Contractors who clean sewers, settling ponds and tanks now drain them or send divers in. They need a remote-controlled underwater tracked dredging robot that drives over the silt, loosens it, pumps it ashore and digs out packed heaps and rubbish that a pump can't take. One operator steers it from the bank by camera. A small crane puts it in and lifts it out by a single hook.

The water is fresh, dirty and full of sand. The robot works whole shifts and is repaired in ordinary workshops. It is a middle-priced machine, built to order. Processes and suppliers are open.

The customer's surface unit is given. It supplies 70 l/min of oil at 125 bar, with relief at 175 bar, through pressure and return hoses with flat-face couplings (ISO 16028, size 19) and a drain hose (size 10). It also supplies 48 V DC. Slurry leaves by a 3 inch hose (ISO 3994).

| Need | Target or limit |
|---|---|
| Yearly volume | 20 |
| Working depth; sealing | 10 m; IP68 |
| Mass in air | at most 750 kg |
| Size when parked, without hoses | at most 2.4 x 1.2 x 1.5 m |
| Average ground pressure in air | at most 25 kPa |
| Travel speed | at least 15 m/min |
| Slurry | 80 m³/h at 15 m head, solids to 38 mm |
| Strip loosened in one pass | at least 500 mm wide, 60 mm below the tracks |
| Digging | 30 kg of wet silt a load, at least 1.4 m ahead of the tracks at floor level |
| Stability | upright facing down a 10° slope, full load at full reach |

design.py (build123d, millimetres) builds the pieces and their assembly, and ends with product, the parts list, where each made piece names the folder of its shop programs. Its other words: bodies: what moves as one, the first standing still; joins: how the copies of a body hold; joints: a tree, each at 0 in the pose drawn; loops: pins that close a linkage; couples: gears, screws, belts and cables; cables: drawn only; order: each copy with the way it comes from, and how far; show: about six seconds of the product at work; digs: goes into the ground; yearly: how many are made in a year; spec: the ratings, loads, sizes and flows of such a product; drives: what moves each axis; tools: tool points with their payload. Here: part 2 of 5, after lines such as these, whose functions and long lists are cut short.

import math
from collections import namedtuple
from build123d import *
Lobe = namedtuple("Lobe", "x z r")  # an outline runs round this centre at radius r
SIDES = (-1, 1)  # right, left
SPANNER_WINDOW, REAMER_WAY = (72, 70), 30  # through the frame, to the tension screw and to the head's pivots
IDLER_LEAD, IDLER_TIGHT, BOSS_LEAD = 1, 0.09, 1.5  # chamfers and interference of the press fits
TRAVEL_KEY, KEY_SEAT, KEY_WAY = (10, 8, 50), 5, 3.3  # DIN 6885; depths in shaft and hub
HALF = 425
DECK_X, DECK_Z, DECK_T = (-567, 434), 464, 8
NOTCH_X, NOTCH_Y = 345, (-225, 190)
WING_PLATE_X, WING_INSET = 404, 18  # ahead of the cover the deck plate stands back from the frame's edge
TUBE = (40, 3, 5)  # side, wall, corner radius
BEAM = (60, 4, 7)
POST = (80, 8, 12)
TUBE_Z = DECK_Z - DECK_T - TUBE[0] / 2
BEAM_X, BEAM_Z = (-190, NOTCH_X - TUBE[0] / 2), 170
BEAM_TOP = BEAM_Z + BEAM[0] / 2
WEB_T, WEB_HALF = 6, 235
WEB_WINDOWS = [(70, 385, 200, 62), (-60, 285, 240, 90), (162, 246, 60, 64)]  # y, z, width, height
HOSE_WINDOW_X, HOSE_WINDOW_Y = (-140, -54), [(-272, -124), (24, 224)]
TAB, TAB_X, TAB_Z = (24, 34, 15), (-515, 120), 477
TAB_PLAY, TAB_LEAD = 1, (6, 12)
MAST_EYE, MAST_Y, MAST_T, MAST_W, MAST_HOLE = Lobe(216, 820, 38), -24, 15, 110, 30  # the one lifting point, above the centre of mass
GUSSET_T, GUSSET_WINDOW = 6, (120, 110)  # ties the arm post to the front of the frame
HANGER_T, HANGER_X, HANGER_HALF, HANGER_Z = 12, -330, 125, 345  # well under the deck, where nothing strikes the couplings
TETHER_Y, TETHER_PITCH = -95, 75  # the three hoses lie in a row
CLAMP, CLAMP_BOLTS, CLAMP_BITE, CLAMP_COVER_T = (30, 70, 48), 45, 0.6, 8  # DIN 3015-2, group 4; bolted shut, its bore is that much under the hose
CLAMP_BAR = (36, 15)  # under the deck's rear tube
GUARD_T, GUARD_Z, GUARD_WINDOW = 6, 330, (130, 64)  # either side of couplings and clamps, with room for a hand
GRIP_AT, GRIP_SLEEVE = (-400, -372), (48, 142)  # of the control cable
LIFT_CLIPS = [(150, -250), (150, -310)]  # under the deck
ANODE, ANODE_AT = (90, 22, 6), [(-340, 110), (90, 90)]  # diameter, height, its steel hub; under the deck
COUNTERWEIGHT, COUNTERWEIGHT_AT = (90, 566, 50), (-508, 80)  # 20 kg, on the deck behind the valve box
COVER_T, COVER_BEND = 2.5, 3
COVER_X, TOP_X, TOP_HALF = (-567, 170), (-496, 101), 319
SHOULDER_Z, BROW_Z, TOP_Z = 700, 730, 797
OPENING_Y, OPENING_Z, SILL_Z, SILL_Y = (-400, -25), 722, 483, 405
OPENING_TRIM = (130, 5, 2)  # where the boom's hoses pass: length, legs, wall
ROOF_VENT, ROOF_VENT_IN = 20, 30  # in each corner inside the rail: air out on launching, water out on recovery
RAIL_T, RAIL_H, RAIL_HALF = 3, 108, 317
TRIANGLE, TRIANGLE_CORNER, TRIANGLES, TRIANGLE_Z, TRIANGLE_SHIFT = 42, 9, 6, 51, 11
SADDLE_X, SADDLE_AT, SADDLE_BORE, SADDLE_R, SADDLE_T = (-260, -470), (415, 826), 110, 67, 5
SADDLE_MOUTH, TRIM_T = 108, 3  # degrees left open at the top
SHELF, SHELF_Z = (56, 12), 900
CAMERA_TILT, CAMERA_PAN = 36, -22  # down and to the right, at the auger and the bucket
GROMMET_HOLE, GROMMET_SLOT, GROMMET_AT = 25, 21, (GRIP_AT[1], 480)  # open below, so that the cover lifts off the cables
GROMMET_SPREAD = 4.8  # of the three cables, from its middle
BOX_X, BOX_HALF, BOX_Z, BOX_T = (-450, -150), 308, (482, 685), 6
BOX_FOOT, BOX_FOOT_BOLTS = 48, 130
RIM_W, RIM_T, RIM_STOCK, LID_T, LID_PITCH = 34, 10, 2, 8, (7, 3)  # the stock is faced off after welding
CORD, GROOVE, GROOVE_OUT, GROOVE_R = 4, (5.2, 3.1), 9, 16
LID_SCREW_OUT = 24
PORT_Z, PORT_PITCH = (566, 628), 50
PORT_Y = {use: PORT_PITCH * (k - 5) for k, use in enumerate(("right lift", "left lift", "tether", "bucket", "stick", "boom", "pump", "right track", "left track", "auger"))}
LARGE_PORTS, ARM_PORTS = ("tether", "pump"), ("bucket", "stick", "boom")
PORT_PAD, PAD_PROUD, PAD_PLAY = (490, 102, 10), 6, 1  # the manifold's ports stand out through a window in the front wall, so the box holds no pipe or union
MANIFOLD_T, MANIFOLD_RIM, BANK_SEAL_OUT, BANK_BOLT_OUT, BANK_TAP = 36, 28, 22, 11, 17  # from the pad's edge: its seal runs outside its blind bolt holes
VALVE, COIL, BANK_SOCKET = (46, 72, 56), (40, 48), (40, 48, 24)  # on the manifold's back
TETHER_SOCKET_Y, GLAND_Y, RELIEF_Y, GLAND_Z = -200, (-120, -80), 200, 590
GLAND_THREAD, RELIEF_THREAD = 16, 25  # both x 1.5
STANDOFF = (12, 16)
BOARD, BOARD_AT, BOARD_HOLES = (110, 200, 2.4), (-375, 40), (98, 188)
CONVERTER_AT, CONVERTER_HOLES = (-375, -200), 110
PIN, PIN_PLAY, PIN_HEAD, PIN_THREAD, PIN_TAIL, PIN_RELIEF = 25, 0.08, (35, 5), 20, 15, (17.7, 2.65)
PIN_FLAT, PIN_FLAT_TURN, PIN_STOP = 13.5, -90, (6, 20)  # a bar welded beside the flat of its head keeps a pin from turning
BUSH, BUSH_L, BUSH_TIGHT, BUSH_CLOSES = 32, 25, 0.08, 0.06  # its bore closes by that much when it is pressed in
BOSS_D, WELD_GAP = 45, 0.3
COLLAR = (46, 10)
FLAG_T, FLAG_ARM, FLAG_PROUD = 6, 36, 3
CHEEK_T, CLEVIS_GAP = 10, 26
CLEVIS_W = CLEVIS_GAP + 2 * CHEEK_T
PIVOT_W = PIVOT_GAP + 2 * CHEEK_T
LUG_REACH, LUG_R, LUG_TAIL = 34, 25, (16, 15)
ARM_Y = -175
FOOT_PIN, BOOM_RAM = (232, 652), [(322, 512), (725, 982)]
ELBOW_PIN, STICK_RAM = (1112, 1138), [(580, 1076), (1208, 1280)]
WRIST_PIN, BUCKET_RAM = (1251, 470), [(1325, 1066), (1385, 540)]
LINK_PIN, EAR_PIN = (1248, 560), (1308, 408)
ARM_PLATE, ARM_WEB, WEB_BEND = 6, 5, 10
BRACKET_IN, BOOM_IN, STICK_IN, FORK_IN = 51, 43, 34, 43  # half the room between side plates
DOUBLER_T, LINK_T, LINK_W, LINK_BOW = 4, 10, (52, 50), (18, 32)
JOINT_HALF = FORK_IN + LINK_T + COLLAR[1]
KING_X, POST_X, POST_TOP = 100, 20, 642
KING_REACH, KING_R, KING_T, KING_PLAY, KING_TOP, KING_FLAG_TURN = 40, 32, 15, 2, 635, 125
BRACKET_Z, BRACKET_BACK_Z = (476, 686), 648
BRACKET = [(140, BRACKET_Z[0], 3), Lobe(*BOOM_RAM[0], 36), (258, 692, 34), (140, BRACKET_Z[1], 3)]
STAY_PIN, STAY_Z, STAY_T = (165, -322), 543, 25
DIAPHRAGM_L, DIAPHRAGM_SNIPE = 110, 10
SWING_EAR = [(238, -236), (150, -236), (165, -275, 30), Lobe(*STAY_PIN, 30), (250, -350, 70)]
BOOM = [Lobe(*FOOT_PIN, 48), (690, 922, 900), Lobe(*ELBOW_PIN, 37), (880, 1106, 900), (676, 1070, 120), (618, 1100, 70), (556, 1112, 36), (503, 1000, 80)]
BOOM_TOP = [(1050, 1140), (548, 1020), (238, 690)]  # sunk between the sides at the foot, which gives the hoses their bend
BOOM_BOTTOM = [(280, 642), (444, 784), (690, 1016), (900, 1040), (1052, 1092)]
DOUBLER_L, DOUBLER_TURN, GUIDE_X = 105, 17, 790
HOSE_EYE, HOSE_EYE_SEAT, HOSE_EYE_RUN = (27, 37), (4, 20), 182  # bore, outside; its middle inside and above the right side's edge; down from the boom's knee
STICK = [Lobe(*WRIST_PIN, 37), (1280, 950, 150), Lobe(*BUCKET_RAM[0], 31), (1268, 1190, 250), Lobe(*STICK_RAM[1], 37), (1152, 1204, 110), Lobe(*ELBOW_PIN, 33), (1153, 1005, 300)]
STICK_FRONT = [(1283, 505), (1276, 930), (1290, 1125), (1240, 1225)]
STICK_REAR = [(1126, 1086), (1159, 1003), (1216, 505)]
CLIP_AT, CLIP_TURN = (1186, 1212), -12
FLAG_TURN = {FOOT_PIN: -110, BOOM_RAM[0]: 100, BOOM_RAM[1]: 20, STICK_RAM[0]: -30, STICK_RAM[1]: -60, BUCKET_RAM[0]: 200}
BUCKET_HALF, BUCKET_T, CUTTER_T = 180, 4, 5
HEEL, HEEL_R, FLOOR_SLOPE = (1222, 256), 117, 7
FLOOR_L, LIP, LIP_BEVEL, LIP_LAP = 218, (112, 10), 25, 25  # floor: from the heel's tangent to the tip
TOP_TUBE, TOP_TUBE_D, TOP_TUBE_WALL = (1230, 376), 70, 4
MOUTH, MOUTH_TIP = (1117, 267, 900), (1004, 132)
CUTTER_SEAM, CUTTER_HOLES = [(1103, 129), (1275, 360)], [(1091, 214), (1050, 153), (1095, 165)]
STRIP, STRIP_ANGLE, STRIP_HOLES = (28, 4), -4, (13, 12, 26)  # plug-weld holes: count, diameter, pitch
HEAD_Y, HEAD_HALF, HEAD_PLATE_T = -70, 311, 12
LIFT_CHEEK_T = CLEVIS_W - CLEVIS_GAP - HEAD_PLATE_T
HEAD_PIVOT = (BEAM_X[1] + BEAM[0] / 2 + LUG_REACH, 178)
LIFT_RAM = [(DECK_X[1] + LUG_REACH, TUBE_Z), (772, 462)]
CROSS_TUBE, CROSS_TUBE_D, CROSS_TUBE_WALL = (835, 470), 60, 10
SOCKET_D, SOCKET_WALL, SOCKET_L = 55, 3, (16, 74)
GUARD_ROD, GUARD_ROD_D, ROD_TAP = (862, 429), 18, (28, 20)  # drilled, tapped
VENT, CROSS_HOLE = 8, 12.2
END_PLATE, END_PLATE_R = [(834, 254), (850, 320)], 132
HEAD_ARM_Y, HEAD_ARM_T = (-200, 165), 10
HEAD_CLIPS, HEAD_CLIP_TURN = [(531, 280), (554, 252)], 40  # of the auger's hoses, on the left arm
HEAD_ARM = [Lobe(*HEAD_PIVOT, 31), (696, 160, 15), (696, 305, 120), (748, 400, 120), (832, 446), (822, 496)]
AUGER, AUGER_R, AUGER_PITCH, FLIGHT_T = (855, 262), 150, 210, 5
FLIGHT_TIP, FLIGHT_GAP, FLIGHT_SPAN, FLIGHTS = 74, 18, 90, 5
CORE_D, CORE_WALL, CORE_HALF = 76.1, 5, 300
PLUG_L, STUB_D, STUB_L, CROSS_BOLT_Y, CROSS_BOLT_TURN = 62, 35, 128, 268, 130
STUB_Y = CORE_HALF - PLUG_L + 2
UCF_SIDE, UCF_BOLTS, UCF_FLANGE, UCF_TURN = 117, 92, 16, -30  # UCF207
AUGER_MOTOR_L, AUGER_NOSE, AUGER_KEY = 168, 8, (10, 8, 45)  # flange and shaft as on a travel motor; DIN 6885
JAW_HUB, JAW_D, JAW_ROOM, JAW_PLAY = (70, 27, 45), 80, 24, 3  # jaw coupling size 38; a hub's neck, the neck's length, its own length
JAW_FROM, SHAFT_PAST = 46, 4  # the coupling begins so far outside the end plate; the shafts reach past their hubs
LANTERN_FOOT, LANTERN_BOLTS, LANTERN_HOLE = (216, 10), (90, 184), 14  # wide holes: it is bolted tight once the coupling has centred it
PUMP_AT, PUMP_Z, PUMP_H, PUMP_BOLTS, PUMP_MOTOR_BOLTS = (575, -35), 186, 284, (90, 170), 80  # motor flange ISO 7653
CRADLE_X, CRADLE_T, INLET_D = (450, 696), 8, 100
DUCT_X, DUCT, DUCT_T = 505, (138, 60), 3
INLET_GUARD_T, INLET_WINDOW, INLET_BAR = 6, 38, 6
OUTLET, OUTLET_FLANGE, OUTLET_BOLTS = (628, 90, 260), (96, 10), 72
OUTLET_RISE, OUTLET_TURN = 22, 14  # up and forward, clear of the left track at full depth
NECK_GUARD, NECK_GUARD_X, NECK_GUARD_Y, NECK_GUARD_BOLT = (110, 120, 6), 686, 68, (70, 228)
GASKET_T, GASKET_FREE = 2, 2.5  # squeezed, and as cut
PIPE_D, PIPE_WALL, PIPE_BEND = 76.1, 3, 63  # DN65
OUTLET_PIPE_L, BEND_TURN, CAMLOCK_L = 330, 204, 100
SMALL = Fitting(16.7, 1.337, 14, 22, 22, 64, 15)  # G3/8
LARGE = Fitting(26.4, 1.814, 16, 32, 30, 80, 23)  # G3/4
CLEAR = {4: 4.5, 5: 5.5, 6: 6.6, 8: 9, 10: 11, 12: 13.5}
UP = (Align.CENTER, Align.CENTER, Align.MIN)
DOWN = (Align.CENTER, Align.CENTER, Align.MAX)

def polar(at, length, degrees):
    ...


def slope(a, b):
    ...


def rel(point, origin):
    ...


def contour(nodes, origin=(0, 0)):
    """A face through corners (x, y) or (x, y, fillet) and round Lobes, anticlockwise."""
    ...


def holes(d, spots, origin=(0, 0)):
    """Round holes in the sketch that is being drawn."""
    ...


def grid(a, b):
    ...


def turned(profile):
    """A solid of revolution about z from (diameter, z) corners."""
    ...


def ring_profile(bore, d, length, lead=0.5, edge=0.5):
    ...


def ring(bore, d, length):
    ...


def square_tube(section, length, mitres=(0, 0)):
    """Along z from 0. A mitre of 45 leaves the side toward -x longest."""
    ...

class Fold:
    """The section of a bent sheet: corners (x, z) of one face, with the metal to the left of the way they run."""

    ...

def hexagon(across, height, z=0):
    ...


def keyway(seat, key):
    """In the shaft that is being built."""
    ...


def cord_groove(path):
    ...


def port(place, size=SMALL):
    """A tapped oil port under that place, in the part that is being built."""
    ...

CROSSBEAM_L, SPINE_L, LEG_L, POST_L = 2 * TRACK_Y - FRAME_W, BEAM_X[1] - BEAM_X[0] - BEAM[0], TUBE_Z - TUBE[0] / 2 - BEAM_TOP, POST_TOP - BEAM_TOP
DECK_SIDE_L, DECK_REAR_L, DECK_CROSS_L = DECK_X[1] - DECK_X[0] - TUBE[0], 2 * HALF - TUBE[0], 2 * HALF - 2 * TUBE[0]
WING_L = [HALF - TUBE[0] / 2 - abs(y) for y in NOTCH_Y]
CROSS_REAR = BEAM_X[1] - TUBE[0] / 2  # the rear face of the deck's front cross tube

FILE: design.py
def make_deck_side():
    return square_tube(TUBE, DECK_SIDE_L, (45, 45))


def make_deck_rear():
    return square_tube(TUBE, DECK_REAR_L, (45, 45))


def make_deck_cross():
    return square_tube(TUBE, DECK_CROSS_L)


def make_right_wing():
    return square_tube(TUBE, WING_L[0], (0, 45))


def make_left_wing():
    return square_tube(TUBE, WING_L[1], (45, 0))


def make_arm_post():
    return square_tube(POST, POST_L)


BOX_MID = sum(BOX_X) / 2
BOX_FEET = [(BOX_MID + x, y) for x, y in grid(BOX_FOOT_BOLTS, 2 * (BOX_HALF + BOX_FOOT - 11))]
GRIP_Z = GROMMET_AT[1] - GROMMET_SPREAD


def make_deck():
    rear, step, edge = DECK_X[0], COVER_X[1] + 4, HALF - WING_INSET
    with BuildPart() as deck:
        with BuildSketch():
            add(contour([(rear, -HALF), (step, -HALF, 4), (step, -edge), (WING_PLATE_X, -edge, 4), (WING_PLATE_X, NOTCH_Y[0], 4), (NOTCH_X, NOTCH_Y[0]),
                         (NOTCH_X, NOTCH_Y[1]), (WING_PLATE_X, NOTCH_Y[1], 4), (WING_PLATE_X, edge, 4), (step, edge), (step, HALF, 4), (rear, HALF)]))
            for right, left in HOSE_WINDOW_Y:
                with Locations((sum(HOSE_WINDOW_X) / 2, (right + left) / 2)):
                    RectangleRounded(HOSE_WINDOW_X[1] - HOSE_WINDOW_X[0], left - right, 10, mode=Mode.SUBTRACT)
            with Locations((POST_X, ARM_Y)):
                RectangleRounded(POST[0] + WELD_GAP, POST[0] + WELD_GAP, POST[2], mode=Mode.SUBTRACT)
            with Locations((CROSS_REAR - MAST_W / 2, MAST_Y)):
                Rectangle(MAST_W + WELD_GAP, MAST_T + WELD_GAP, mode=Mode.SUBTRACT)
            holes(REAMER_WAY, [(KING_X, ARM_Y)])
            holes(8, [*BOX_FEET, *ANODE_AT, GRIP_AT])
            holes(5, LIFT_CLIPS)
        extrude(amount=DECK_T)
    return deck.part


def make_lifting_mast():
    """Goes down through the deck, and is welded to it, to its front cross tube and to the front crossbeam."""
    beam, back = BEAM_X[1] - BEAM[0] / 2, CROSS_REAR - MAST_W
    low = BEAM_Z - BEAM[0] / 2 + BEAM[2]
    with BuildPart() as mast:
        with BuildSketch():
            add(contour([(beam - 30, low, 10), (beam, low), (beam, BEAM_TOP), (CROSS_REAR, BEAM_TOP), (CROSS_REAR, DECK_Z + 4), (CROSS_REAR - 10, DECK_Z + 24, 30), (CROSS_REAR - 10, FOOT_PIN[1], 300), MAST_EYE,
                         (back - 12, FOOT_PIN[1], 300), (back, DECK_Z + 20), (back, DECK_Z - 30, 60)], MAST_EYE))
            holes(MAST_HOLE, [(0, 0)])
            add(contour([Lobe(*FOOT_PIN, 24), Lobe(*flag_screws(FOOT_PIN)[0], 15)], MAST_EYE), mode=Mode.SUBTRACT)  # the boom's foot pin comes out through it
        extrude(amount=MAST_T)
    return mast.part


def make_post_gusset():
    back, top = POST_X + POST[0] / 2, DECK_Z - DECK_T
    with BuildPart() as gusset:
        with BuildSketch():
            add(contour([(back, BEAM_TOP), (CROSS_REAR, BEAM_TOP), (CROSS_REAR, top), (back, top)], (back, BEAM_TOP)))
            with Locations(((CROSS_REAR - back) / 2, (top - BEAM_TOP) / 2 - 10)):
                RectangleRounded(*GUSSET_WINDOW, 35, mode=Mode.SUBTRACT)
            with Locations((KING_X - back, top - BEAM_TOP)):
                SlotOverall(80, REAMER_WAY + 6, rotation=90, mode=Mode.SUBTRACT)  # for the reamer, and to drive the king pin out
        extrude(amount=GUSSET_T)
    return gusset.part


def make_front_web():
    with BuildPart() as web:
        with BuildSketch():
            Rectangle(2 * WEB_HALF, DECK_Z - DECK_T - BEAM_TOP, align=(Align.CENTER, Align.MIN))
            for y, z, width, height in WEB_WINDOWS:
                with Locations((y, z - BEAM_TOP)):
                    RectangleRounded(width, height, 15, mode=Mode.SUBTRACT)
        extrude(amount=WEB_T)
    return web.part


def quick_size(use):
    return SMALL if use == "drain" else LARGE


QUICK_COUPLINGS = {use: k * TETHER_PITCH for k, use in enumerate(("pressure", "return", "drain"), -1)}  # from the hanger's middle
CLAMP_X, CLAMP_TOP = DECK_X[0] + TUBE[0] / 2, TUBE_Z - TUBE[0] / 2 - CLAMP_BAR[1]
TETHER_Z = CLAMP_TOP - CLAMP[2] / 2
CLAMP_SPOTS = [(0, y + side * CLAMP_BOLTS / 2) for y in QUICK_COUPLINGS.values() for side in SIDES]


def make_tether_hanger():
    with BuildPart() as hanger:
        with BuildSketch():
            with Locations((0, HANGER_Z - TETHER_Z)):
                Rectangle(2 * HANGER_HALF, DECK_Z - DECK_T - HANGER_Z, align=(Align.CENTER, Align.MIN))
            for use, y in QUICK_COUPLINGS.items():
                holes(quick_size(use).thread, [(y, 0)])
        extrude(amount=HANGER_T)
    return hanger.part


def make_coupling_guard():
    """Ties the hanger to the deck's rear tube, and reaches lower than couplings and clamps."""
    rear, tube, front, top = DECK_X[0], DECK_X[0] + TUBE[0], HANGER_X + HANGER_T + GUARD_T, DECK_Z - DECK_T
    with BuildPart() as guard:
        with BuildSketch():
            add(contour([(rear, GUARD_Z, 15), (front, GUARD_Z, 15), (front, top), (tube + GUARD_T, top), (tube, top - GUARD_T), (tube, top - TUBE[0]), (rear, top - TUBE[0])], (HANGER_X, TETHER_Z)))
            with Locations(((tube - HANGER_X) / 2, (top + GUARD_Z) / 2 - TETHER_Z)):
                RectangleRounded(*GUARD_WINDOW, 25, mode=Mode.SUBTRACT)
        extrude(amount=GUARD_T)
    return guard.part


def make_clamp_bar():
    with BuildPart() as bar:
        with BuildSketch():
            Rectangle(CLAMP_BAR[0], 2 * HANGER_HALF)
            holes(10, CLAMP_SPOTS)
        extrude(amount=CLAMP_BAR[1])
    return bar.part


def lug(reach, radius, base, thickness=CHEEK_T):
    """The pin is at the origin, the welded edge at -reach."""
    with BuildPart() as plate:
        with BuildSketch():
            add(contour([(-reach, -base / 2), Lobe(0, 0, radius), (-reach, base / 2)]))
            holes(PIN, [(0, 0)])
        extrude(amount=thickness)
    return plate.part


def make_clevis_lug():
    return lug(LUG_REACH, LUG_R, TUBE[0] - 2)


def make_lift_lug():
    """Its tail lies on the wing's tube and laps the deck plate."""
    half, edge = TUBE[0] / 2, WING_PLATE_X - LIFT_RAM[0][0]
    tail, top = edge - LUG_TAIL[0], half + LUG_TAIL[1]
    with BuildPart() as plate:
        with BuildSketch():
            add(contour([(-LUG_REACH, 1 - half), Lobe(0, 0, LUG_R), (-LUG_REACH, top, 30), (tail, top, 3), (tail, half + DECK_T), (edge, half + DECK_T), (edge, half), (-LUG_REACH, half)]))
            holes(PIN, [(0, 0)])
        extrude(amount=CHEEK_T)
    return plate.part


def make_king_lug():
    return lug(KING_REACH, KING_R, 2 * BRACKET_IN, KING_T)


def make_king_collar():
    """It goes round the post, and so loads its side walls; the king pin is at the origin."""
    post, half = POST_X - KING_X, POST[0] / 2 + KING_T
    with BuildPart() as collar:
        with BuildSketch():
            add(contour([(post - half, -half, POST[2] + KING_T), (-KING_REACH, -half, 40), Lobe(0, 0, KING_R), (-KING_REACH, half, 40), (post - half, half, POST[2] + KING_T)]))
            with Locations((post, 0)):
                RectangleRounded(POST[0] + WELD_GAP, POST[0] + WELD_GAP, POST[2], mode=Mode.SUBTRACT)
            holes(PIN, [(0, 0)])
            holes(6, [polar((0, 0), FLAG_ARM, KING_FLAG_TURN)])
        extrude(amount=KING_T)
    return collar.part


def make_swing_lug():
    return lug(KING_REACH, KING_R, POST[0] - 2 * POST[2])


def make_counterweight():
    with BuildPart() as bar:
        Box(*COUNTERWEIGHT, align=UP)
    return bar.part


def make_cover_tab():
    """Its outer edge is x = 0; the slope above the screw leads the cover on."""
    width, height, thickness = TAB
    with BuildPart() as tab:
        with BuildSketch():
            add(contour([(-width, 0), (0, 0), (0, height - TAB_LEAD[1]), (-TAB_LEAD[0], height), (-width, height)]))
        extrude(amount=thickness)
        with Locations(Plane.YZ.shift_origin((0, TAB_Z - DECK_Z, thickness / 2))):
            Cylinder(4, width, align=DOWN, mode=Mode.SUBTRACT)
    return tab.part


# ================================================================ cover
SHELL_FOLD = Fold([(HALF, DECK_Z), (HALF, SHOULDER_Z), (TOP_HALF, TOP_Z), (-TOP_HALF, TOP_Z), (-HALF, SHOULDER_Z), (-HALF, DECK_Z)], COVER_T, COVER_BEND)
END_FOLD = Fold([(0, DECK_Z), (0, BROW_Z), (TOP_X[1] - COVER_X[1] + COVER_T, TOP_Z - COVER_T)], COVER_T, COVER_BEND)
SHOULDER = math.radians(180 - SHELL_FOLD.headings[1])


def cover_shell_blank():
    middle, brow = SHELL_FOLD.length / 2, SHELL_FOLD.along(1, (BROW_Z + COVER_T - SHOULDER_Z) / math.sin(SHOULDER))
    front, rear = [[(0, -x), (brow, -x), (SHELL_FOLD.flats[1][1], -top), (middle, -top)] for x, top in ((COVER_X[1], TOP_X[1] + 4), (COVER_X[0], TOP_X[0] - 6))]
    with BuildSketch() as blank:
        add(contour(front + rear[::-1]))
        holes(CLEAR[8], [(TAB_Z - DECK_Z, -x) for x in TAB_X])
        holes(ROOF_VENT, [(middle - RAIL_HALF + ROOF_VENT_IN, -x) for x in (TOP_X[0] + ROOF_VENT_IN, TOP_X[1] - ROOF_VENT_IN)])
        mirror(about=Plane.YZ.offset(middle))
    return blank.sketch


def make_cover_shell():
    return SHELL_FOLD.bend(cover_shell_blank())


def cover_end_blank():
    """It stands inside the shell."""
    inside = lambda z: HALF - (z - SHOULDER_Z) / math.tan(SHOULDER) - COVER_T / math.sin(SHOULDER) - 0.1
    wall, (_, below), (above, top) = HALF - COVER_T, *END_FOLD.flats
    half = [(0, wall), (SHOULDER_Z - DECK_Z - 3, wall), (SHOULDER_Z - DECK_Z + 1, inside(SHOULDER_Z + 1)), (below - 4, inside(BROW_Z - 6)), (below, inside(BROW_Z + 2)), (above, inside(BROW_Z + 2)), (top, inside(TOP_Z - COVER_T) - 1)]
    return contour([(u, -v) for u, v in half] + half[::-1])


def cover_front_blank():
    right, left = OPENING_Y
    with BuildSketch() as blank:
        add(cover_end_blank())
        add(contour([(-1, right), (OPENING_Z - DECK_Z, right, 45), (OPENING_Z - DECK_Z, left, 45), (SILL_Z - DECK_Z, left, 10), (SILL_Z - DECK_Z, SILL_Y, 6), (-1, SILL_Y)]), mode=Mode.SUBTRACT)
    return blank.sketch


def make_cover_front():
    return END_FOLD.bend(cover_front_blank())


def cover_rear_blank():
    with BuildSketch() as blank:
        add(cover_end_blank())
        with Locations((GROMMET_AT[1] - DECK_Z, -GROMMET_AT[0])):
            Circle(GROMMET_HOLE / 2, mode=Mode.SUBTRACT)
            Rectangle(GROMMET_HOLE, GROMMET_SLOT, align=(Align.MAX, Align.CENTER), mode=Mode.SUBTRACT)
    return blank.sketch


def make_cover_rear():
    return END_FOLD.bend(cover_rear_blank())


def rail(length, first):
    """Rounded triangles that point up and down in turn."""
    with BuildSketch() as triangle:
        RegularPolygon(TRIANGLE, 3, rotation=90)
        fillet(triangle.vertices(), TRIANGLE_CORNER)
    with BuildPart() as strip:
        with BuildSketch():
            Rectangle(length, RAIL_H, align=(Align.CENTER, Align.MIN))
            for k in range(TRIANGLES):
                up = first * (-1) ** k
                with Locations(((k + 0.5 - TRIANGLES / 2) * length / TRIANGLES, TRIANGLE_Z - TRIANGLE_SHIFT * up)):
                    add(triangle.sketch, rotation=90 - 90 * up, mode=Mode.SUBTRACT)
        extrude(amount=RAIL_T)
    return strip.part


def make_side_rail():
    return rail(TOP_X[1] - TOP_X[0], 1)


def make_cross_rail():
    return rail(2 * (RAIL_HALF - RAIL_T), -1)


def make_hose_saddle():
    """The slurry hose snaps past its horns and then lies loose, so that it follows the head."""
    foot = [(y, SHOULDER_Z + (HALF - y) * math.tan(SHOULDER)) for y in (348, 410)]
    horns = [90 + side * SADDLE_MOUTH / 2 for side in SIDES]
    with BuildPart() as saddle:
        with BuildSketch():
            add(contour([*foot, Lobe(*SADDLE_AT, SADDLE_R)], SADDLE_AT))
            holes(SADDLE_BORE, [(0, 0)])
            add(contour([(0, 0), *[polar((0, 0), 3 * SADDLE_R, horn) for horn in horns]]), mode=Mode.SUBTRACT)
            with Locations(*[polar((0, 0), (SADDLE_R + SADDLE_BORE / 2) / 2, horn) for horn in horns]):
                Circle((SADDLE_R - SADDLE_BORE / 2) / 2)
        extrude(amount=SADDLE_T)
    return saddle.part


def make_edge_trim():
    """As it lies in a saddle."""
    with BuildPart() as trim:
        with BuildSketch(Plane.XZ.rotated((0, 0, 90 + SADDLE_MOUTH / 2))):
            with Locations((SADDLE_BORE / 2 - TRIM_T, SADDLE_T / 2)):
                Rectangle(11, SADDLE_T + 2 * TRIM_T, align=(Align.MIN, Align.CENTER))
            with Locations((SADDLE_BORE / 2, SADDLE_T / 2)):
                Rectangle(11, SADDLE_T, align=(Align.MIN, Align.CENTER), mode=Mode.SUBTRACT)
        revolve(axis=Axis.Z, revolution_arc=360 - SADDLE_MOUTH)
    return trim.part


def make_opening_trim():
    """The sheet's edge lies on z = 0."""
    length, legs, wall = OPENING_TRIM
    with BuildPart() as trim:
        with BuildSketch(Plane.XZ):
            add(contour([(-COVER_T - wall, -2 * wall, 3), (wall, -2 * wall, 3), (wall, legs), (0, legs), (0, 0), (-COVER_T, 0), (-COVER_T, legs), (-COVER_T - wall, legs)]))
        extrude(amount=length / 2, both=True)
    return trim.part


def make_shelf(hole):
    side = SHELF[0] / 2
    with BuildPart() as shelf:
        with BuildSketch():
            add(contour([(-side, -side), (side, -side, 12), (side, side, 12), (-side, side)]))
            holes(hole, [(0, 0)])
        extrude(amount=SHELF[1])
    return shelf.part


def make_depth_sensor():
    with BuildPart() as sensor:
        add(turned([(0, -12), (12, -12), (12, 0), (30, 0), (30, 10), (42, 12), (42, 52), (34, 58), (16, 58), (16, 48), (0, 48)]))
        add(hexagon(32, 10))
    return sensor.part


SENSOR_PLUG = Pos(0, 0, 58), 52


def make_sensor_plug():
    with BuildPart() as plug:
        add(turned([(0, -9), (16, -9), (16, 0), (22, 0), (22, 34), (14, 46), (14, SENSOR_PLUG[1]), (0, SENSOR_PLUG[1])]))
        add(hexagon(26, 14, 4))
    return plug.part


CAMERA_PIVOT, CAMERA_AXIS, CAMERA_BACK, CAMERA_STUD = 24, 34, -25, 28
CAMERA_HEAD = Pos(0, 0, CAMERA_PIVOT) * Rot(0, CAMERA_TILT, 0) * Pos(0, 0, CAMERA_AXIS)
CAMERA_PLUG = CAMERA_HEAD * Pos(CAMERA_BACK, 0, 0) * Rot(0, -90, 0)


def make_camera():
    """With a lamp at each side, on a toothed tilt clamp; a lock nut on its stud holds the pan."""
    with BuildPart() as camera:
        Cylinder(6, CAMERA_STUD, align=DOWN)
        Cylinder(15, 6, align=UP)
        Box(20, 20, CAMERA_PIVOT, align=UP)
        with Locations(Plane.XZ.shift_origin((0, 0, CAMERA_PIVOT))):
            Cylinder(11, 24)
            add(hexagon(13, 36, -18))  # the clamp's bolt and nut
        with Locations(CAMERA_HEAD):
            Box(18, 10, CAMERA_AXIS, align=DOWN)
            Box(30, 84, 14)
        for y, d in ((0, 44), (-42, 30), (42, 30)):
            with Locations(CAMERA_HEAD * Pos(CAMERA_BACK, y, 0) * Rot(0, 90, 0)):
                add(turned([(0, 0), (d - 6, 0), (d, 3), (d, 66), (d - 7, 66), (d - 7, 63), (0, 63)]))
        with Locations(CAMERA_PLUG):
            Cylinder(8, 10, align=DOWN, mode=Mode.SUBTRACT)
    return camera.part


# ================================================================ valve box
BOX_L = BOX_X[1] - BOX_X[0]
BOX_FOLD = Fold([(-BOX_L / 2, BOX_Z[1]), (-BOX_L / 2, BOX_Z[0]), (BOX_L / 2, BOX_Z[0]), (BOX_L / 2, BOX_Z[1])], BOX_T, 2 * BOX_T)
FOOT_FOLD = Fold([(BOX_FOOT + BOX_T, DECK_Z), (0, DECK_Z), (0, BOX_Z[1])][::-1], BOX_T, 2 * BOX_T)
PORT_SIZE = {use: LARGE if use in LARGE_PORTS else SMALL for use in PORT_Y}
BANK_Y, BANK_Z = sum(PORT_Y.values()) / len(PORT_Y), sum(PORT_Z) / 2


def round_the_pad(out):
    return tuple(v + 2 * out for v in PORT_PAD[:2])


BANK_BOLT_Y, BANK_BOLT_Z = (v / 2 for v in round_the_pad(BANK_BOLT_OUT))
BANK_SPOTS = [(k * PORT_PITCH, side * BANK_BOLT_Z) for side in SIDES for k in range(-5, 6, 2)] + [(side * BANK_BOLT_Y, 0) for side in SIDES]  # between the hoses


def box_body_blank():
    with BuildSketch() as blank:
        add(BOX_FOLD.strip(2 * BOX_HALF))
        middle = BOX_FOLD.along(2, BANK_Z - BOX_Z[0])
        with Locations((middle, BANK_Y)):
            RectangleRounded(*round_the_pad(PAD_PLAY)[::-1], PORT_PAD[2] + PAD_PLAY, mode=Mode.SUBTRACT)
        holes(CLEAR[8], [(middle + up, BANK_Y + y) for y, up in BANK_SPOTS])
        holes(GLAND_THREAD, [(BOX_Z[1] - GLAND_Z, y) for y in (TETHER_SOCKET_Y, *GLAND_Y)])
        holes(RELIEF_THREAD, [(BOX_Z[1] - GLAND_Z, RELIEF_Y)])
    return blank.sketch


def make_box_body():
    return BOX_FOLD.bend(box_body_blank())


def box_end_blank():
    with BuildSketch() as blank:
        add(FOOT_FOLD.strip(BOX_L + 10))
        holes(CLEAR[8] + 1, [(FOOT_FOLD.along(1, BOX_FOOT - 11), s * BOX_FOOT_BOLTS / 2) for s in SIDES])
    return blank.sketch


def make_box_end():
    return FOOT_FOLD.bend(box_end_blank())


RIM_IN = (BOX_L - 2 * BOX_T, 2 * BOX_HALF)
RIM_OUT = tuple(v + 2 * RIM_W for v in RIM_IN)
CORD_PATH = tuple(v + 2 * GROOVE_OUT for v in RIM_IN)
LID_X, LID_Y = (v / 2 + LID_SCREW_OUT for v in RIM_IN)
LID_SPOTS = [(s * LID_X, LID_Y * (2 * k / LID_PITCH[0] - 1)) for s in SIDES for k in range(LID_PITCH[0] + 1)] + [(LID_X * (2 * k / LID_PITCH[1] - 1), s * LID_Y) for s in SIDES for k in range(1, LID_PITCH[1])]


def box_rim_blank(thickness):
    with BuildPart() as rim:
        with BuildSketch():
            RectangleRounded(*RIM_OUT, 10)
            RectangleRounded(*RIM_IN, 3, mode=Mode.SUBTRACT)
            holes(6, LID_SPOTS)
        extrude(amount=thickness)
    return rim.part


def make_box_rim():
    with BuildPart() as rim:
        add(box_rim_blank(RIM_T))
        with BuildSketch(Plane.XY.offset(RIM_T)):
            add(cord_groove(CORD_PATH))
        extrude(amount=-GROOVE[1], mode=Mode.SUBTRACT)
    return rim.part


def make_box_lid():
    with BuildPart() as lid:
        with BuildSketch():
            RectangleRounded(*RIM_OUT, 10)
            holes(CLEAR[6], LID_SPOTS)
        extrude(amount=LID_T)
    return lid.part


STANDOFF_PROFILE = [(0, 0), (STANDOFF[0], 0), (STANDOFF[0], STANDOFF[1] - 0.5), (STANDOFF[0] - 1, STANDOFF[1]), (4, STANDOFF[1]), (4, STANDOFF[1] - 8), (3.3, STANDOFF[1] - 8), (3.3, STANDOFF[1] - 10.5), (0, STANDOFF[1] - 11.5)]


def make_standoff():
    return turned(STANDOFF_PROFILE)


BANK_PORTS = {use: [Pos(y - BANK_Y, z - BANK_Z, BOX_T + PAD_PROUD) * Rot(0, 0, -90) for z in PORT_Z] for use, y in PORT_Y.items()}  # lower row, upper row
BANK_PLUG = Pos(PORT_Y["tether"] - BANK_Y, 0, -MANIFOLD_T - BANK_SOCKET[2])


def make_valve_bank():
    """A manifold with eight valves on its back; one of them feeds both lift cylinders. Its face z = 0 lies on the inside of the box's wall."""
    stations = {use: y - BANK_Y for use, y in PORT_Y.items() if use not in ("right lift", "tether")}
    coils = [Plane((y, side * VALVE[1] / 2, -MANIFOLD_T - VALVE[2] / 2), z_dir=(0, side, 0)) for use, y in stations.items() for side in (SIDES[1:] if use == "pump" else SIDES)]
    with BuildPart() as bank:
        with BuildSketch():
            RectangleRounded(*round_the_pad(MANIFOLD_RIM), 6)
        extrude(amount=-MANIFOLD_T)
        with BuildSketch():
            RectangleRounded(*PORT_PAD)
        extrude(amount=BOX_T + PAD_PROUD)
        chamfer(bank.faces().sort_by(Axis.Z)[-1].edges(), 1)
        extrude(cord_groove(round_the_pad(BANK_SEAL_OUT)), amount=-GROOVE[1], mode=Mode.SUBTRACT)
        with Locations(*BANK_SPOTS):
            Cylinder(4, BANK_TAP, align=DOWN, mode=Mode.SUBTRACT)
        for use, places in BANK_PORTS.items():
            for place in places:
                port(place, PORT_SIZE[use])
        with Locations(*[(y, 0, -MANIFOLD_T) for y in stations.values()]):
            Box(*VALVE, align=DOWN)
        with Locations(*coils):
            Cylinder(COIL[0] / 2, COIL[1], align=UP)
        with Locations(BANK_PLUG):
            Box(*BANK_SOCKET, align=UP)  # socket of the coils' harness
    return bank.part


def make_driver_board():
    with BuildPart() as board:
        with BuildSketch():
            RectangleRounded(*BOARD[:2], 3)
            holes(4.3, grid(*BOARD_HOLES))
        extrude(amount=BOARD[2])
    return board.part

def make_converter():
    with BuildPart() as converter:
        with BuildSketch():
            RectangleRounded(74, CONVERTER_HOLES + 16, 5)
            holes(CLEAR[4], [(0, s * CONVERTER_HOLES / 2) for s in SIDES])
        extrude(amount=2)
        Box(74, 90, 32, align=UP)
        with Locations((0, 0, 32)):
            with GridLocations(10, 1, 7, 1):
                Box(5, 90, 12, mode=Mode.SUBTRACT)
    return converter.part


def make_leak_probe():
    with BuildPart() as probe:
        with Locations((0, 10, 0)):
            Box(16, 40, 2, align=UP)
        with Locations((0, 22, 10)):
            Box(16, 16, STANDOFF[1] + 9, align=DOWN)
        Cylinder(CLEAR[4] / 2, 6, mode=Mode.SUBTRACT)
    return probe.part


# ================================================================ pins, bosses and bushes
def boss_profile(length, bore=BUSH):
    return ring_profile(bore, BOSS_D, length, BOSS_LEAD + (BUSH - bore) / 2, 0.5)


def make_boss(length):
    return turned(boss_profile(length))


BUSH_PROFILE = ring_profile(PIN + BUSH_CLOSES, BUSH + BUSH_TIGHT, BUSH_L, 0.5, 0.6)


def make_bush():
    return turned(BUSH_PROFILE)


def collar_profile(bore):
    return ring_profile(bore, *COLLAR, 0.6 + (PIN - bore) / 2, 1)


def make_collar():
    return turned(collar_profile(PIN))


def flag_pin_profile(grip):
    """From the flush end; the flag is welded on at the other."""
    d, length = PIN - PIN_PLAY, grip + FLAG_T + FLAG_PROUD
    return [(0, 0), (d - 2, 0), (d, 1), (d, length - 0.5), (d - 1, length), (0, length)]


def make_flag_pin(grip):
    return turned(flag_pin_profile(grip))


def make_pin_flag():
    with BuildPart() as flag:
        with BuildSketch():
            add(contour([Lobe(0, 0, 21), Lobe(FLAG_ARM, 0, 12)]))
            holes(PIN + 0.2, [(0, 0)])
            holes(CLEAR[6] + 0.4, [(FLAG_ARM, 0)])
        extrude(amount=FLAG_T)
    return flag.part


def headed_pin_profile(grip):
    """The head bears on z = 0; the tail is threaded M20 x 1.5."""
    d, end = PIN - PIN_PLAY, grip + PIN_TAIL
    return [(0, -PIN_HEAD[1]), (PIN_HEAD[0] - 2, -PIN_HEAD[1]), (PIN_HEAD[0], 1 - PIN_HEAD[1]), (PIN_HEAD[0], 0), (d, 0), (d, grip - 1), (d - 2, grip), (PIN_RELIEF[0], grip), (PIN_RELIEF[0], grip + PIN_RELIEF[1]),
            (PIN_THREAD, grip + PIN_RELIEF[1]), (PIN_THREAD, end - 1.2), (PIN_THREAD - 2.4, end), (0, end)]


def headed_pin(grip):
    """The flat of its head is toward +x."""
    with BuildPart() as pin:
        add(turned(headed_pin_profile(grip)))
        with Locations((PIN_FLAT, 0, 0)):
            Box(PIN, PIN_HEAD[0], PIN_HEAD[1], align=(Align.MIN, Align.CENTER, Align.MAX), mode=Mode.SUBTRACT)
    return pin.part


def make_clevis_pin():
    return headed_pin(CLEVIS_W)


def make_pin_stop():
    with BuildPart() as stop:
        Box(PIN_STOP[0], PIN_STOP[0], PIN_STOP[1])
    return stop.part


GREASE_WAY, GREASE_CROSS, CENTRE_HOLE = 9, 4, 5
JOINT_OUTLETS, PIVOT_OUTLETS, FOOT_OUTLETS = [JOINT_HALF + side * 24 for side in SIDES], [PIVOT_W / 2], [BRACKET_IN + CHEEK_T]  # into the bushes, along the pins
FOOT_PIN_L = 2 * (BRACKET_IN + CHEEK_T) + FLAG_T + FLAG_PROUD


def grease_way(face, outlets):
    """From a nipple, M10 x 1, in the end at z = face to cross holes; in the pin that is being built."""
    way = math.copysign(1, outlets[0] - face)
    end = max(abs(z - face) for z in outlets) + 3
    add(turned([(d, face + way * z) for d, z in [(0, 0), (10, 0), (10, 9), (GREASE_WAY, 9), (GREASE_WAY, end), (0, end + 2.7)]]), mode=Mode.SUBTRACT)
    with Locations(*[Plane.YZ.shift_origin((0, 0, z)) for z in outlets]):
        Cylinder(GREASE_CROSS / 2, PIN + 2, mode=Mode.SUBTRACT)


def greased_pin(grip, outlets):
    end = grip + PIN_TAIL
    with BuildPart() as pin:
        add(headed_pin(grip))
        grease_way(-PIN_HEAD[1], outlets)
        add(turned([(0, end - CENTRE_HOLE * 0.87), (CENTRE_HOLE, end), (0, end)]), mode=Mode.SUBTRACT)
    return pin.part


def make_joint_pin():
    return greased_pin(2 * JOINT_HALF, JOINT_OUTLETS)


def make_pivot_pin():
    return greased_pin(PIVOT_W, PIVOT_OUTLETS)


def make_bracket_pin():
    with BuildPart() as pin:
        add(make_flag_pin(2 * (BRACKET_IN + CHEEK_T)))
        grease_way(FOOT_PIN_L, FOOT_OUTLETS)
    return pin.part


def flag_screws(*pins):
    return [polar(pin, FLAG_ARM, FLAG_TURN[pin]) for pin in pins]


# ================================================================ bracket, boom and stick
def make_bracket_cheek(left):
    with BuildPart() as cheek:
        with BuildSketch():
            add(contour(BRACKET, FOOT_PIN))
            holes(PIN, [FOOT_PIN, BOOM_RAM[0]], FOOT_PIN)
            if left:
                holes(6, flag_screws(FOOT_PIN, BOOM_RAM[0]), FOOT_PIN)
        extrude(amount=CHEEK_T)
    return cheek.part


def make_bracket_back():
    with BuildPart() as back:
        with BuildSketch():
            Rectangle(2 * BRACKET_IN, BRACKET_BACK_Z - BRACKET_Z[0], align=(Align.CENTER, Align.MIN))
        extrude(amount=CHEEK_T)
    return back.part


def make_diaphragm():
    """Carries a swing ear's load across the bracket, from cheek to cheek; its rear corners clear the welds of the back."""
    half = [(0, BRACKET_IN - DIAPHRAGM_SNIPE), (DIAPHRAGM_SNIPE, BRACKET_IN), (DIAPHRAGM_L, BRACKET_IN)]
    with BuildPart() as diaphragm:
        with BuildSketch():
            add(contour([(x, -y) for x, y in half] + half[::-1]))
        extrude(amount=CHEEK_T)
    return diaphragm.part


def make_swing_ear():
    with BuildPart() as ear:
        with BuildSketch():
            add(contour(SWING_EAR, STAY_PIN))
            holes(PIN, [(0, 0)])
        extrude(amount=CHEEK_T)
    return ear.part


STAY_ANCHOR = (POST_X, ARM_Y - POST[0] / 2 - KING_REACH)


def make_stay():
    """Locks the bracket straight ahead"""
    length = math.dist(STAY_PIN, STAY_ANCHOR)
    with BuildPart() as stay:
        with BuildSketch():
            with Locations((length / 2, 0)):
                SlotCenterToCenter(length, 54)
            holes(PIN, [(0, 0), (length, 0)])
        extrude(amount=STAY_T)
    return stay.part


def make_boom_side(left):
    with BuildPart() as side:
        with BuildSketch():
            add(contour(BOOM, FOOT_PIN))
            holes(BOSS_D + WELD_GAP, [(0, 0)])
            holes(PIN, [BOOM_RAM[1], STICK_RAM[0], ELBOW_PIN], FOOT_PIN)
            if left:
                holes(6, flag_screws(BOOM_RAM[1], STICK_RAM[0]), FOOT_PIN)
        extrude(amount=ARM_PLATE)
    return side.part


def web_fold(corners, origin):
    return Fold([rel(c, origin) for c in corners], ARM_WEB, WEB_BEND)


BOOM_TOP_FOLD, BOOM_BOTTOM_FOLD = web_fold(BOOM_TOP, FOOT_PIN), web_fold(BOOM_BOTTOM, FOOT_PIN)
STICK_FRONT_FOLD, STICK_REAR_FOLD = web_fold(STICK_FRONT, ELBOW_PIN), web_fold(STICK_REAR, ELBOW_PIN)


GUIDE_SLOPE = slope(BOOM_TOP[1], BOOM_TOP[0])
GUIDE_RUN, GUIDE_Y = (BOOM_TOP[0][0] - GUIDE_X) / math.cos(math.radians(GUIDE_SLOPE)), 13  # the hose clips' screws


def boom_top_blank():
    with BuildSketch() as blank:
        add(BOOM_TOP_FOLD.strip(2 * BOOM_IN))
        holes(5, [(GUIDE_RUN, side * GUIDE_Y) for side in SIDES])
    return blank.sketch


def make_boom_top():
    return BOOM_TOP_FOLD.bend(boom_top_blank())


def make_boom_bottom():
    return BOOM_BOTTOM_FOLD.bend(BOOM_BOTTOM_FOLD.strip(2 * BOOM_IN))


def make_hose_eye():
    """Its notch sits on the edge of the boom's side."""
    inside, above = HOSE_EYE_SEAT
    outside = -inside - ARM_PLATE
    with BuildPart() as eye:
        with BuildSketch():
            add(contour([(outside - 5, -above - 12, 2), (outside, -above - 12), (outside, -above), (0, -above), Lobe(0, 0, HOSE_EYE[1] / 2)]))
            holes(HOSE_EYE[0], [(0, 0)])
        extrude(amount=ARM_PLATE)
    return eye.part


def make_doubler():
    with BuildPart() as doubler:
        with BuildSketch():
            add(contour([(-DOUBLER_L - 25, -32, 5), Lobe(0, 0, 32), (-DOUBLER_L, 32, 5)]))
            holes(PIN, [(0, 0)])
        extrude(amount=DOUBLER_T)
    return doubler.part


def make_stick_side(left):
    with BuildPart() as side:
        with BuildSketch():
            add(contour(STICK, ELBOW_PIN))
            holes(BOSS_D + WELD_GAP, [ELBOW_PIN, LINK_PIN, WRIST_PIN], ELBOW_PIN)
            holes(PIN, [STICK_RAM[1], BUCKET_RAM[0]], ELBOW_PIN)
            holes(5, [CLIP_AT], ELBOW_PIN)
            if left:
                holes(6, flag_screws(STICK_RAM[1], BUCKET_RAM[0]), ELBOW_PIN)
        extrude(amount=ARM_PLATE)
    return side.part


def make_stick_front():
    return STICK_FRONT_FOLD.bend(STICK_FRONT_FOLD.strip(2 * STICK_IN))


def make_stick_rear():
    return STICK_REAR_FOLD.bend(STICK_REAR_FOLD.strip(2 * STICK_IN))


def curved_link(length, width, bow, hole):
    with BuildPart() as link:
        with BuildSketch():
            SlotArc(Edge.make_three_point_arc((0, 0), (length / 2, bow), (length, 0)), width)
            with Locations((0, 0), (length, 0)):
                Circle(hole / 2 + 8)
            holes(hole, [(0, 0), (length, 0)])
        extrude(amount=LINK_T)
    return link.part


def make_side_link():
    return curved_link(math.dist(LINK_PIN, BUCKET_RAM[1]), LINK_W[0], LINK_BOW[0], PIN)


def make_bucket_link():
    return curved_link(math.dist(BUCKET_RAM[1], EAR_PIN), LINK_W[1], LINK_BOW[1], BOSS_D + WELD_GAP)


# ================================================================ bucket
FLOOR_START = polar(HEEL, HEEL_R, FLOOR_SLOPE - 90)
BUCKET_TIP = polar(FLOOR_START, -FLOOR_L, FLOOR_SLOPE)
SHELL_FLAT = FLOOR_L - LIP[0] + LIP_LAP
REACH_TUBE = math.dist(HEEL, TOP_TUBE)  # the shell is rolled until its outer edge meets the top tube
SHELL_SWEEP = slope(HEEL, TOP_TUBE) - math.degrees(math.acos((HEEL_R ** 2 + REACH_TUBE ** 2 - (TOP_TUBE_D / 2 + 0.2) ** 2) / (2 * HEEL_R * REACH_TUBE))) - FLOOR_SLOPE + 90
BUCKET_IN = BUCKET_HALF - BUCKET_T


def make_bucket_shell():
    """The floor runs along +x to the origin and is rolled up from there."""
    with BuildPart() as shell:
        with BuildSketch(Plane.YZ) as section:
            Rectangle(2 * BUCKET_IN, BUCKET_T, align=(Align.CENTER, Align.MIN))
        extrude(amount=-SHELL_FLAT)
        revolve(Plane.YZ * section.sketch_local.face(), axis=Axis((0, 0, HEEL_R), (0, -1, 0)), revolution_arc=SHELL_SWEEP)
    return shell.part


def bucket_outline():
    with BuildSketch() as outline:
        with BuildLine():
            heel = CenterArc((0, 0), HEEL_R, FLOOR_SLOPE - 90, 180 - FLOOR_SLOPE)
            Line(heel @ 1, heel @ 0)
        make_face()
        add(contour([BUCKET_TIP, FLOOR_START, Lobe(*TOP_TUBE, TOP_TUBE_D / 2 + 1), MOUTH, MOUTH_TIP], HEEL))
        holes(10, CUTTER_HOLES, HEEL)
    return outline.sketch


def make_bucket_side():
    with BuildPart() as side:
        with BuildSketch():
            add(bucket_outline())
        extrude(amount=BUCKET_T)
    return side.part


def make_side_cutter():
    with BuildPart() as cutter:
        with BuildSketch():
            add(bucket_outline())
            with Locations(Pos(*rel(CUTTER_SEAM[0], HEEL)) * Rot(0, 0, slope(*CUTTER_SEAM))):
                Rectangle(900, 300, align=(Align.CENTER, Align.MAX), mode=Mode.SUBTRACT)
        extrude(amount=CUTTER_T)
    return cutter.part


LIP_HALF, LIP_LAND = BUCKET_HALF + CUTTER_T + 2, 2


def make_bucket_lip():
    """Its edge is at x = 0, bevelled from the face at z = LIP[1], which is the underside in the bucket."""
    with BuildPart() as lip:
        with BuildSketch(Plane.XZ):
            Polygon((0, 0), (LIP[0], 0), LIP, ((LIP[1] - LIP_LAND) / math.tan(math.radians(LIP_BEVEL)), LIP[1]), (0, LIP_LAND), align=None)
        extrude(amount=LIP_HALF, both=True)
    return lip.part


def make_top_tube():
    with BuildPart() as tube:
        add(ring(TOP_TUBE_D - 2 * TOP_TUBE_WALL, TOP_TUBE_D, 2 * BUCKET_IN))
        with Locations(Plane.YZ.shift_origin((0, 0, BUCKET_IN))):
            Cylinder(VENT / 2, TOP_TUBE_D, align=UP, mode=Mode.SUBTRACT)  # vent
    return tube.part


def make_wear_strip():
    with BuildPart() as strip:
        with BuildSketch():
            RectangleRounded(2 * BUCKET_IN, STRIP[0], 3)
            with GridLocations(STRIP_HOLES[2], 0, STRIP_HOLES[0], 1):
                Circle(STRIP_HOLES[1] / 2, mode=Mode.SUBTRACT)
        extrude(amount=STRIP[1])
    return strip.part


def make_bucket_ear():
    with BuildPart() as ear:
        with BuildSketch():
            add(contour([(1204, 380), (1250, 300), (1328, 290), Lobe(*EAR_PIN, 29), (1296, 446, 40), Lobe(*WRIST_PIN, 32)], WRIST_PIN))
            holes(2 * HEEL_R, [HEEL], WRIST_PIN)
            holes(TOP_TUBE_D, [TOP_TUBE], WRIST_PIN)
            holes(PIN, [WRIST_PIN, EAR_PIN], WRIST_PIN)
        extrude(amount=LINK_T)
    return ear.part


# ================================================================ auger head
def slot(a, b, width, origin):
    SlotArc(Edge.make_line(rel(a, origin), rel(b, origin)), width)


UCF_SPOTS = [polar((0, 0), UCF_BOLTS / math.sqrt(2), UCF_TURN + 45 + 90 * k) for k in range(4)]


def make_end_plate(motor):
    """Each takes a flange bearing, and the left one the motor's lantern too."""
    with BuildPart() as plate:
        with BuildSketch():
            slot(*END_PLATE, 2 * END_PLATE_R, AUGER)
            add(contour([(756, 400), (860, 400), Lobe(*CROSS_TUBE, CROSS_TUBE_D / 2 + 4), Lobe(*LIFT_RAM[1], LUG_R + 3), (768, 424, 20)], AUGER))
            holes(STUB_D + 15, [(0, 0)])
            holes(12, grid(UCF_BOLTS, UCF_BOLTS) + grid(*LANTERN_BOLTS) if motor else UCF_SPOTS)
            holes(PIN, [LIFT_RAM[1]], AUGER)
            holes(CLEAR[10], [GUARD_ROD], AUGER)
        extrude(amount=HEAD_PLATE_T)
    return plate.part


def make_lift_cheek():
    x, z = CROSS_TUBE
    with BuildPart() as cheek:
        with BuildSketch():
            add(contour([Lobe(*LIFT_RAM[1], LUG_R + 3), (x - 8, z - 26), (x - 8, z + 26)], LIFT_RAM[1]))
            holes(CROSS_TUBE_D, [CROSS_TUBE], LIFT_RAM[1])
            holes(PIN, [(0, 0)])
        extrude(amount=LIFT_CHEEK_T)
    return cheek.part


def make_cross_tube():
    with BuildPart() as tube:
        add(ring(CROSS_TUBE_D - 2 * CROSS_TUBE_WALL, CROSS_TUBE_D, 2 * HEAD_HALF))
        with Locations(Plane.YZ.shift_origin((0, 0, HEAD_HALF))):
            Cylinder(VENT / 2, CROSS_TUBE_D, align=UP, mode=Mode.SUBTRACT)  # vent
    return tube.part


def make_head_socket():
    """Along x from the cross tube's axis, which is z."""
    with BuildPart() as socket:
        with BuildSketch(Plane.YZ.offset(SOCKET_L[0])):
            Circle(SOCKET_D / 2)
            Circle(SOCKET_D / 2 - SOCKET_WALL, mode=Mode.SUBTRACT)
        extrude(amount=SOCKET_L[1] - SOCKET_L[0])
        Cylinder(CROSS_TUBE_D / 2, 2 * SOCKET_D, mode=Mode.SUBTRACT)
    return socket.part


def make_guard_rod():
    end = [(GUARD_ROD_D, HEAD_HALF), (10, HEAD_HALF), (10, HEAD_HALF - ROD_TAP[1]), (8.5, HEAD_HALF - ROD_TAP[1]), (8.5, HEAD_HALF - ROD_TAP[0] + 2.5), (0, HEAD_HALF - ROD_TAP[0])]
    return turned([(d, -z) for d, z in end[::-1]] + end)


OUTLET_AT = Pos(*OUTLET) * Rot(0, 0, -OUTLET_TURN) * Rot(OUTLET_RISE - 90, 0, 0)  # the pump's flange, z along the pipe
OUTLET_WAY = Plane(OUTLET_AT).z_dir


def make_head_arm(left):
    """The outlet pipe passes the left one aslant, in a slot."""
    crossing = OUTLET_AT.position + OUTLET_WAY * (HEAD_ARM_Y[1] - OUTLET[1]) / OUTLET_WAY.Y
    slant = math.acos(OUTLET_WAY.Y)
    with BuildPart() as arm:
        with BuildSketch():
            add(contour(HEAD_ARM, HEAD_PIVOT))
            holes(BOSS_D + WELD_GAP, [(0, 0)])
            holes(CROSS_TUBE_D, [CROSS_TUBE], HEAD_PIVOT)
            if left:
                holes(5, HEAD_CLIPS, HEAD_PIVOT)
                with Locations(rel((crossing.X, crossing.Z), HEAD_PIVOT)):
                    SlotOverall(PIPE_D / math.cos(slant) + HEAD_ARM_T * math.tan(slant) + WELD_GAP, PIPE_D + WELD_GAP, slope((0, 0), (OUTLET_WAY.X, OUTLET_WAY.Z)), mode=Mode.SUBTRACT)
        extrude(amount=HEAD_ARM_T)
    return arm.part


def make_neck_guard():
    """Stands on the cradle, and keeps stones off the pump's neck and flange."""
    with BuildPart() as guard:
        with BuildSketch():
            add(contour([(-NECK_GUARD[0] / 2, 0), (NECK_GUARD[0] / 2, 0), (NECK_GUARD[0] / 2, NECK_GUARD[1], 10), (-NECK_GUARD[0] / 2, NECK_GUARD[1], 10)]))
            holes(CLEAR[10], [NECK_GUARD_BOLT], (NECK_GUARD_Y, PUMP_Z))
        extrude(amount=NECK_GUARD[2])
    return guard.part


def make_pump_cradle():
    with BuildPart() as cradle:
        with BuildSketch():
            with Locations((sum(CRADLE_X) / 2 - PUMP_AT[0], sum(HEAD_ARM_Y) / 2 - PUMP_AT[1])):
                Rectangle(CRADLE_X[1] - CRADLE_X[0], HEAD_ARM_Y[1] - HEAD_ARM_Y[0] - HEAD_ARM_T)
            holes(INLET_D, [(0, 0)])
            holes(CLEAR[10] + 1, grid(*PUMP_BOLTS))
        extrude(amount=CRADLE_T)
    return cradle.part


DUCT_FOLD = Fold([(-DUCT[0] / 2, 0), (-DUCT[0] / 2, -DUCT[1]), (DUCT[0] / 2, -DUCT[1]), (DUCT[0] / 2, 0)], DUCT_T, DUCT_T)
DUCT_L = CRADLE_X[1] - DUCT_X - INLET_GUARD_T


def make_suction_duct():
    return DUCT_FOLD.bend(DUCT_FOLD.strip(DUCT_L))


def make_duct_end(open_):
    """The front one is the inlet guard, which lets in only what the pump can pass."""
    with BuildPart() as end:
        with BuildSketch():
            add(contour([(-DUCT[0] / 2, 0), (-DUCT[0] / 2, -DUCT[1], 2 * DUCT_T), (DUCT[0] / 2, -DUCT[1], 2 * DUCT_T), (DUCT[0] / 2, 0)]))
            if open_:
                with Locations(*[(k * (INLET_WINDOW + INLET_BAR), -DUCT[1] / 2) for k in (-1, 0, 1)]):
                    RectangleRounded(INLET_WINDOW, DUCT[1] - 2 * INLET_BAR, 4, mode=Mode.SUBTRACT)
        extrude(amount=INLET_GUARD_T if open_ else DUCT_T)
    return end.part


def outlet_face(bore, hole):
    with BuildSketch() as face:
        RectangleRounded(OUTLET_FLANGE[0], OUTLET_FLANGE[0], 12)
        holes(bore, [(0, 0)])
        holes(hole, grid(OUTLET_BOLTS, OUTLET_BOLTS))
    return face.sketch


PIPE_BORE = PIPE_D - 2 * PIPE_WALL


def make_outlet_flange():
    with BuildPart() as flange:
        extrude(outlet_face(PIPE_BORE, CLEAR[10]), amount=OUTLET_FLANGE[1])
    return flange.part


def make_outlet_gasket():
    with BuildPart() as gasket:
        extrude(outlet_face(PIPE_BORE, CLEAR[10]), amount=GASKET_FREE)
    return gasket.part


def make_outlet_pipe():
    return ring(PIPE_BORE, PIPE_D, OUTLET_PIPE_L)


def make_pipe_bend(angle):
    """Enters along +z at the origin and turns toward +x."""
    with BuildPart() as bend:
        with BuildSketch():
            Circle(PIPE_D / 2)
            Circle(PIPE_BORE / 2, mode=Mode.SUBTRACT)
        revolve(axis=Axis((PIPE_BEND, 0, 0), (0, 1, 0)), revolution_arc=angle)
    return bend.part


def make_hose_coupling():
    with BuildPart() as coupling:
        add(turned([(PIPE_BORE, 0), (PIPE_D, 0), (PIPE_D, 8), (100, 8), (102, 10), (102, 24), (98, 25), (98, 44), (102, 45), (102, 52), (92, 60), (89, 60), (89, 74), (93, 74), (93, 82), (89, 82), (89, 88),
                    (93, 88), (93, 96), (89, 96), (89, CAMLOCK_L), (PIPE_BORE, CAMLOCK_L)]))
        for side in SIDES:
            with Locations((side * 54, 0, 22)):
                Box(14, 22, 20)
            with Locations((side * 58, 0, 48)):
                Box(6, 12, 56)  # cam arm
            with Locations((0, side * 48, 85)):
                Box(26, 10, 20)  # screws of the hose clamps
    return coupling.part


def helicoid(radii, faces, hand, span, start=0):
    """A screw surface's solid: between two heights at each radius, through span degrees."""
    with BuildPart() as solid:
        with BuildSketch(Plane.XZ):
            with BuildLine():
                low, high = [[(r, z) for r, z in zip(radii, face)] for face in faces]
                Spline(*low)
                Line(low[-1], high[-1])
                Spline(*high[::-1])
                Line(high[0], low[0])
            make_face()
        sweep(path=Edge.make_helix(AUGER_PITCH, AUGER_PITCH * span / 360, AUGER_R, lefthand=hand < 0), is_frenet=True)
    return Pos(0, 0, AUGER_PITCH * start / 360) * Rot(0, 0, hand * start) * solid.part if start else solid.part


def flight_half(r):
    """Half the flight's thickness along the axis, at radius r."""
    return FLIGHT_T / 2 * math.hypot(1, AUGER_PITCH / (2 * math.pi * r))


FLIGHT_ROOT = CORE_D / 2 + 0.2


def make_flight(hand):
    radii = [FLIGHT_ROOT + (AUGER_R - FLIGHT_ROOT) * k / 6 for k in range(7)]
    return helicoid(radii, [[s * flight_half(r) for r in radii] for s in SIDES], hand, FLIGHT_SPAN - 0.2)


def cross_hole(z):
    with Locations(Plane.YZ.shift_origin((0, 0, z))):
        Cylinder(CROSS_HOLE / 2, 2 * CORE_D, mode=Mode.SUBTRACT)


def make_auger_core():
    with BuildPart() as core:
        with Locations((0, 0, -CORE_HALF)):
            add(ring(CORE_D - 2 * CORE_WALL, CORE_D, 2 * CORE_HALF))
        for side in SIDES:
            cross_hole(side * CROSS_BOLT_Y)
    return core.part


PLUG_D = CORE_D - 2 * CORE_WALL - WELD_GAP


def plug_profile(bore=STUB_D):
    return ring_profile(bore, PLUG_D, PLUG_L, 1 + (STUB_D - bore) / 2, 1)


def make_core_plug():
    with BuildPart() as plug:
        add(turned(plug_profile()))
        cross_hole(PLUG_L / 2)
    return plug.part


def stub_profile(length):
    return [(0, 0), (STUB_D - 2, 0), (STUB_D - 0.03, 1), (STUB_D - 0.03, length - 1), (STUB_D - 2, length), (0, length)]


def make_stub_shaft(length):
    with BuildPart() as stub:
        add(turned(stub_profile(length)))
        add(turned([(0, length - CENTRE_HOLE * 0.87), (CENTRE_HOLE, length), (0, length)]), mode=Mode.SUBTRACT)
        cross_hole(CROSS_BOLT_Y - STUB_Y)
    return stub.part


PLATE_OUT = HEAD_HALF + HEAD_PLATE_T
STUB_HUB_Z, MOTOR_HUB_Z = PLATE_OUT + JAW_FROM - STUB_Y, AUGER_NOSE + 2  # where the coupling's hubs begin on their shafts
DRIVE_STUB_L = STUB_HUB_Z + JAW_HUB[2] + SHAFT_PAST
LANTERN_L = JAW_FROM + 2 * JAW_HUB[2] + JAW_ROOM + MOTOR_HUB_Z


def key_seat(d, hub_z):
    """The floor of the keyway under a coupling hub."""
    return Plane((d / 2 - KEY_SEAT, 0, hub_z + JAW_HUB[2] / 2), x_dir=(0, 0, 1), z_dir=(1, 0, 0))


def make_drive_stub():
    with BuildPart() as stub:
        add(make_stub_shaft(DRIVE_STUB_L))
        keyway(key_seat(STUB_D, STUB_HUB_Z), AUGER_KEY)
    return stub.part
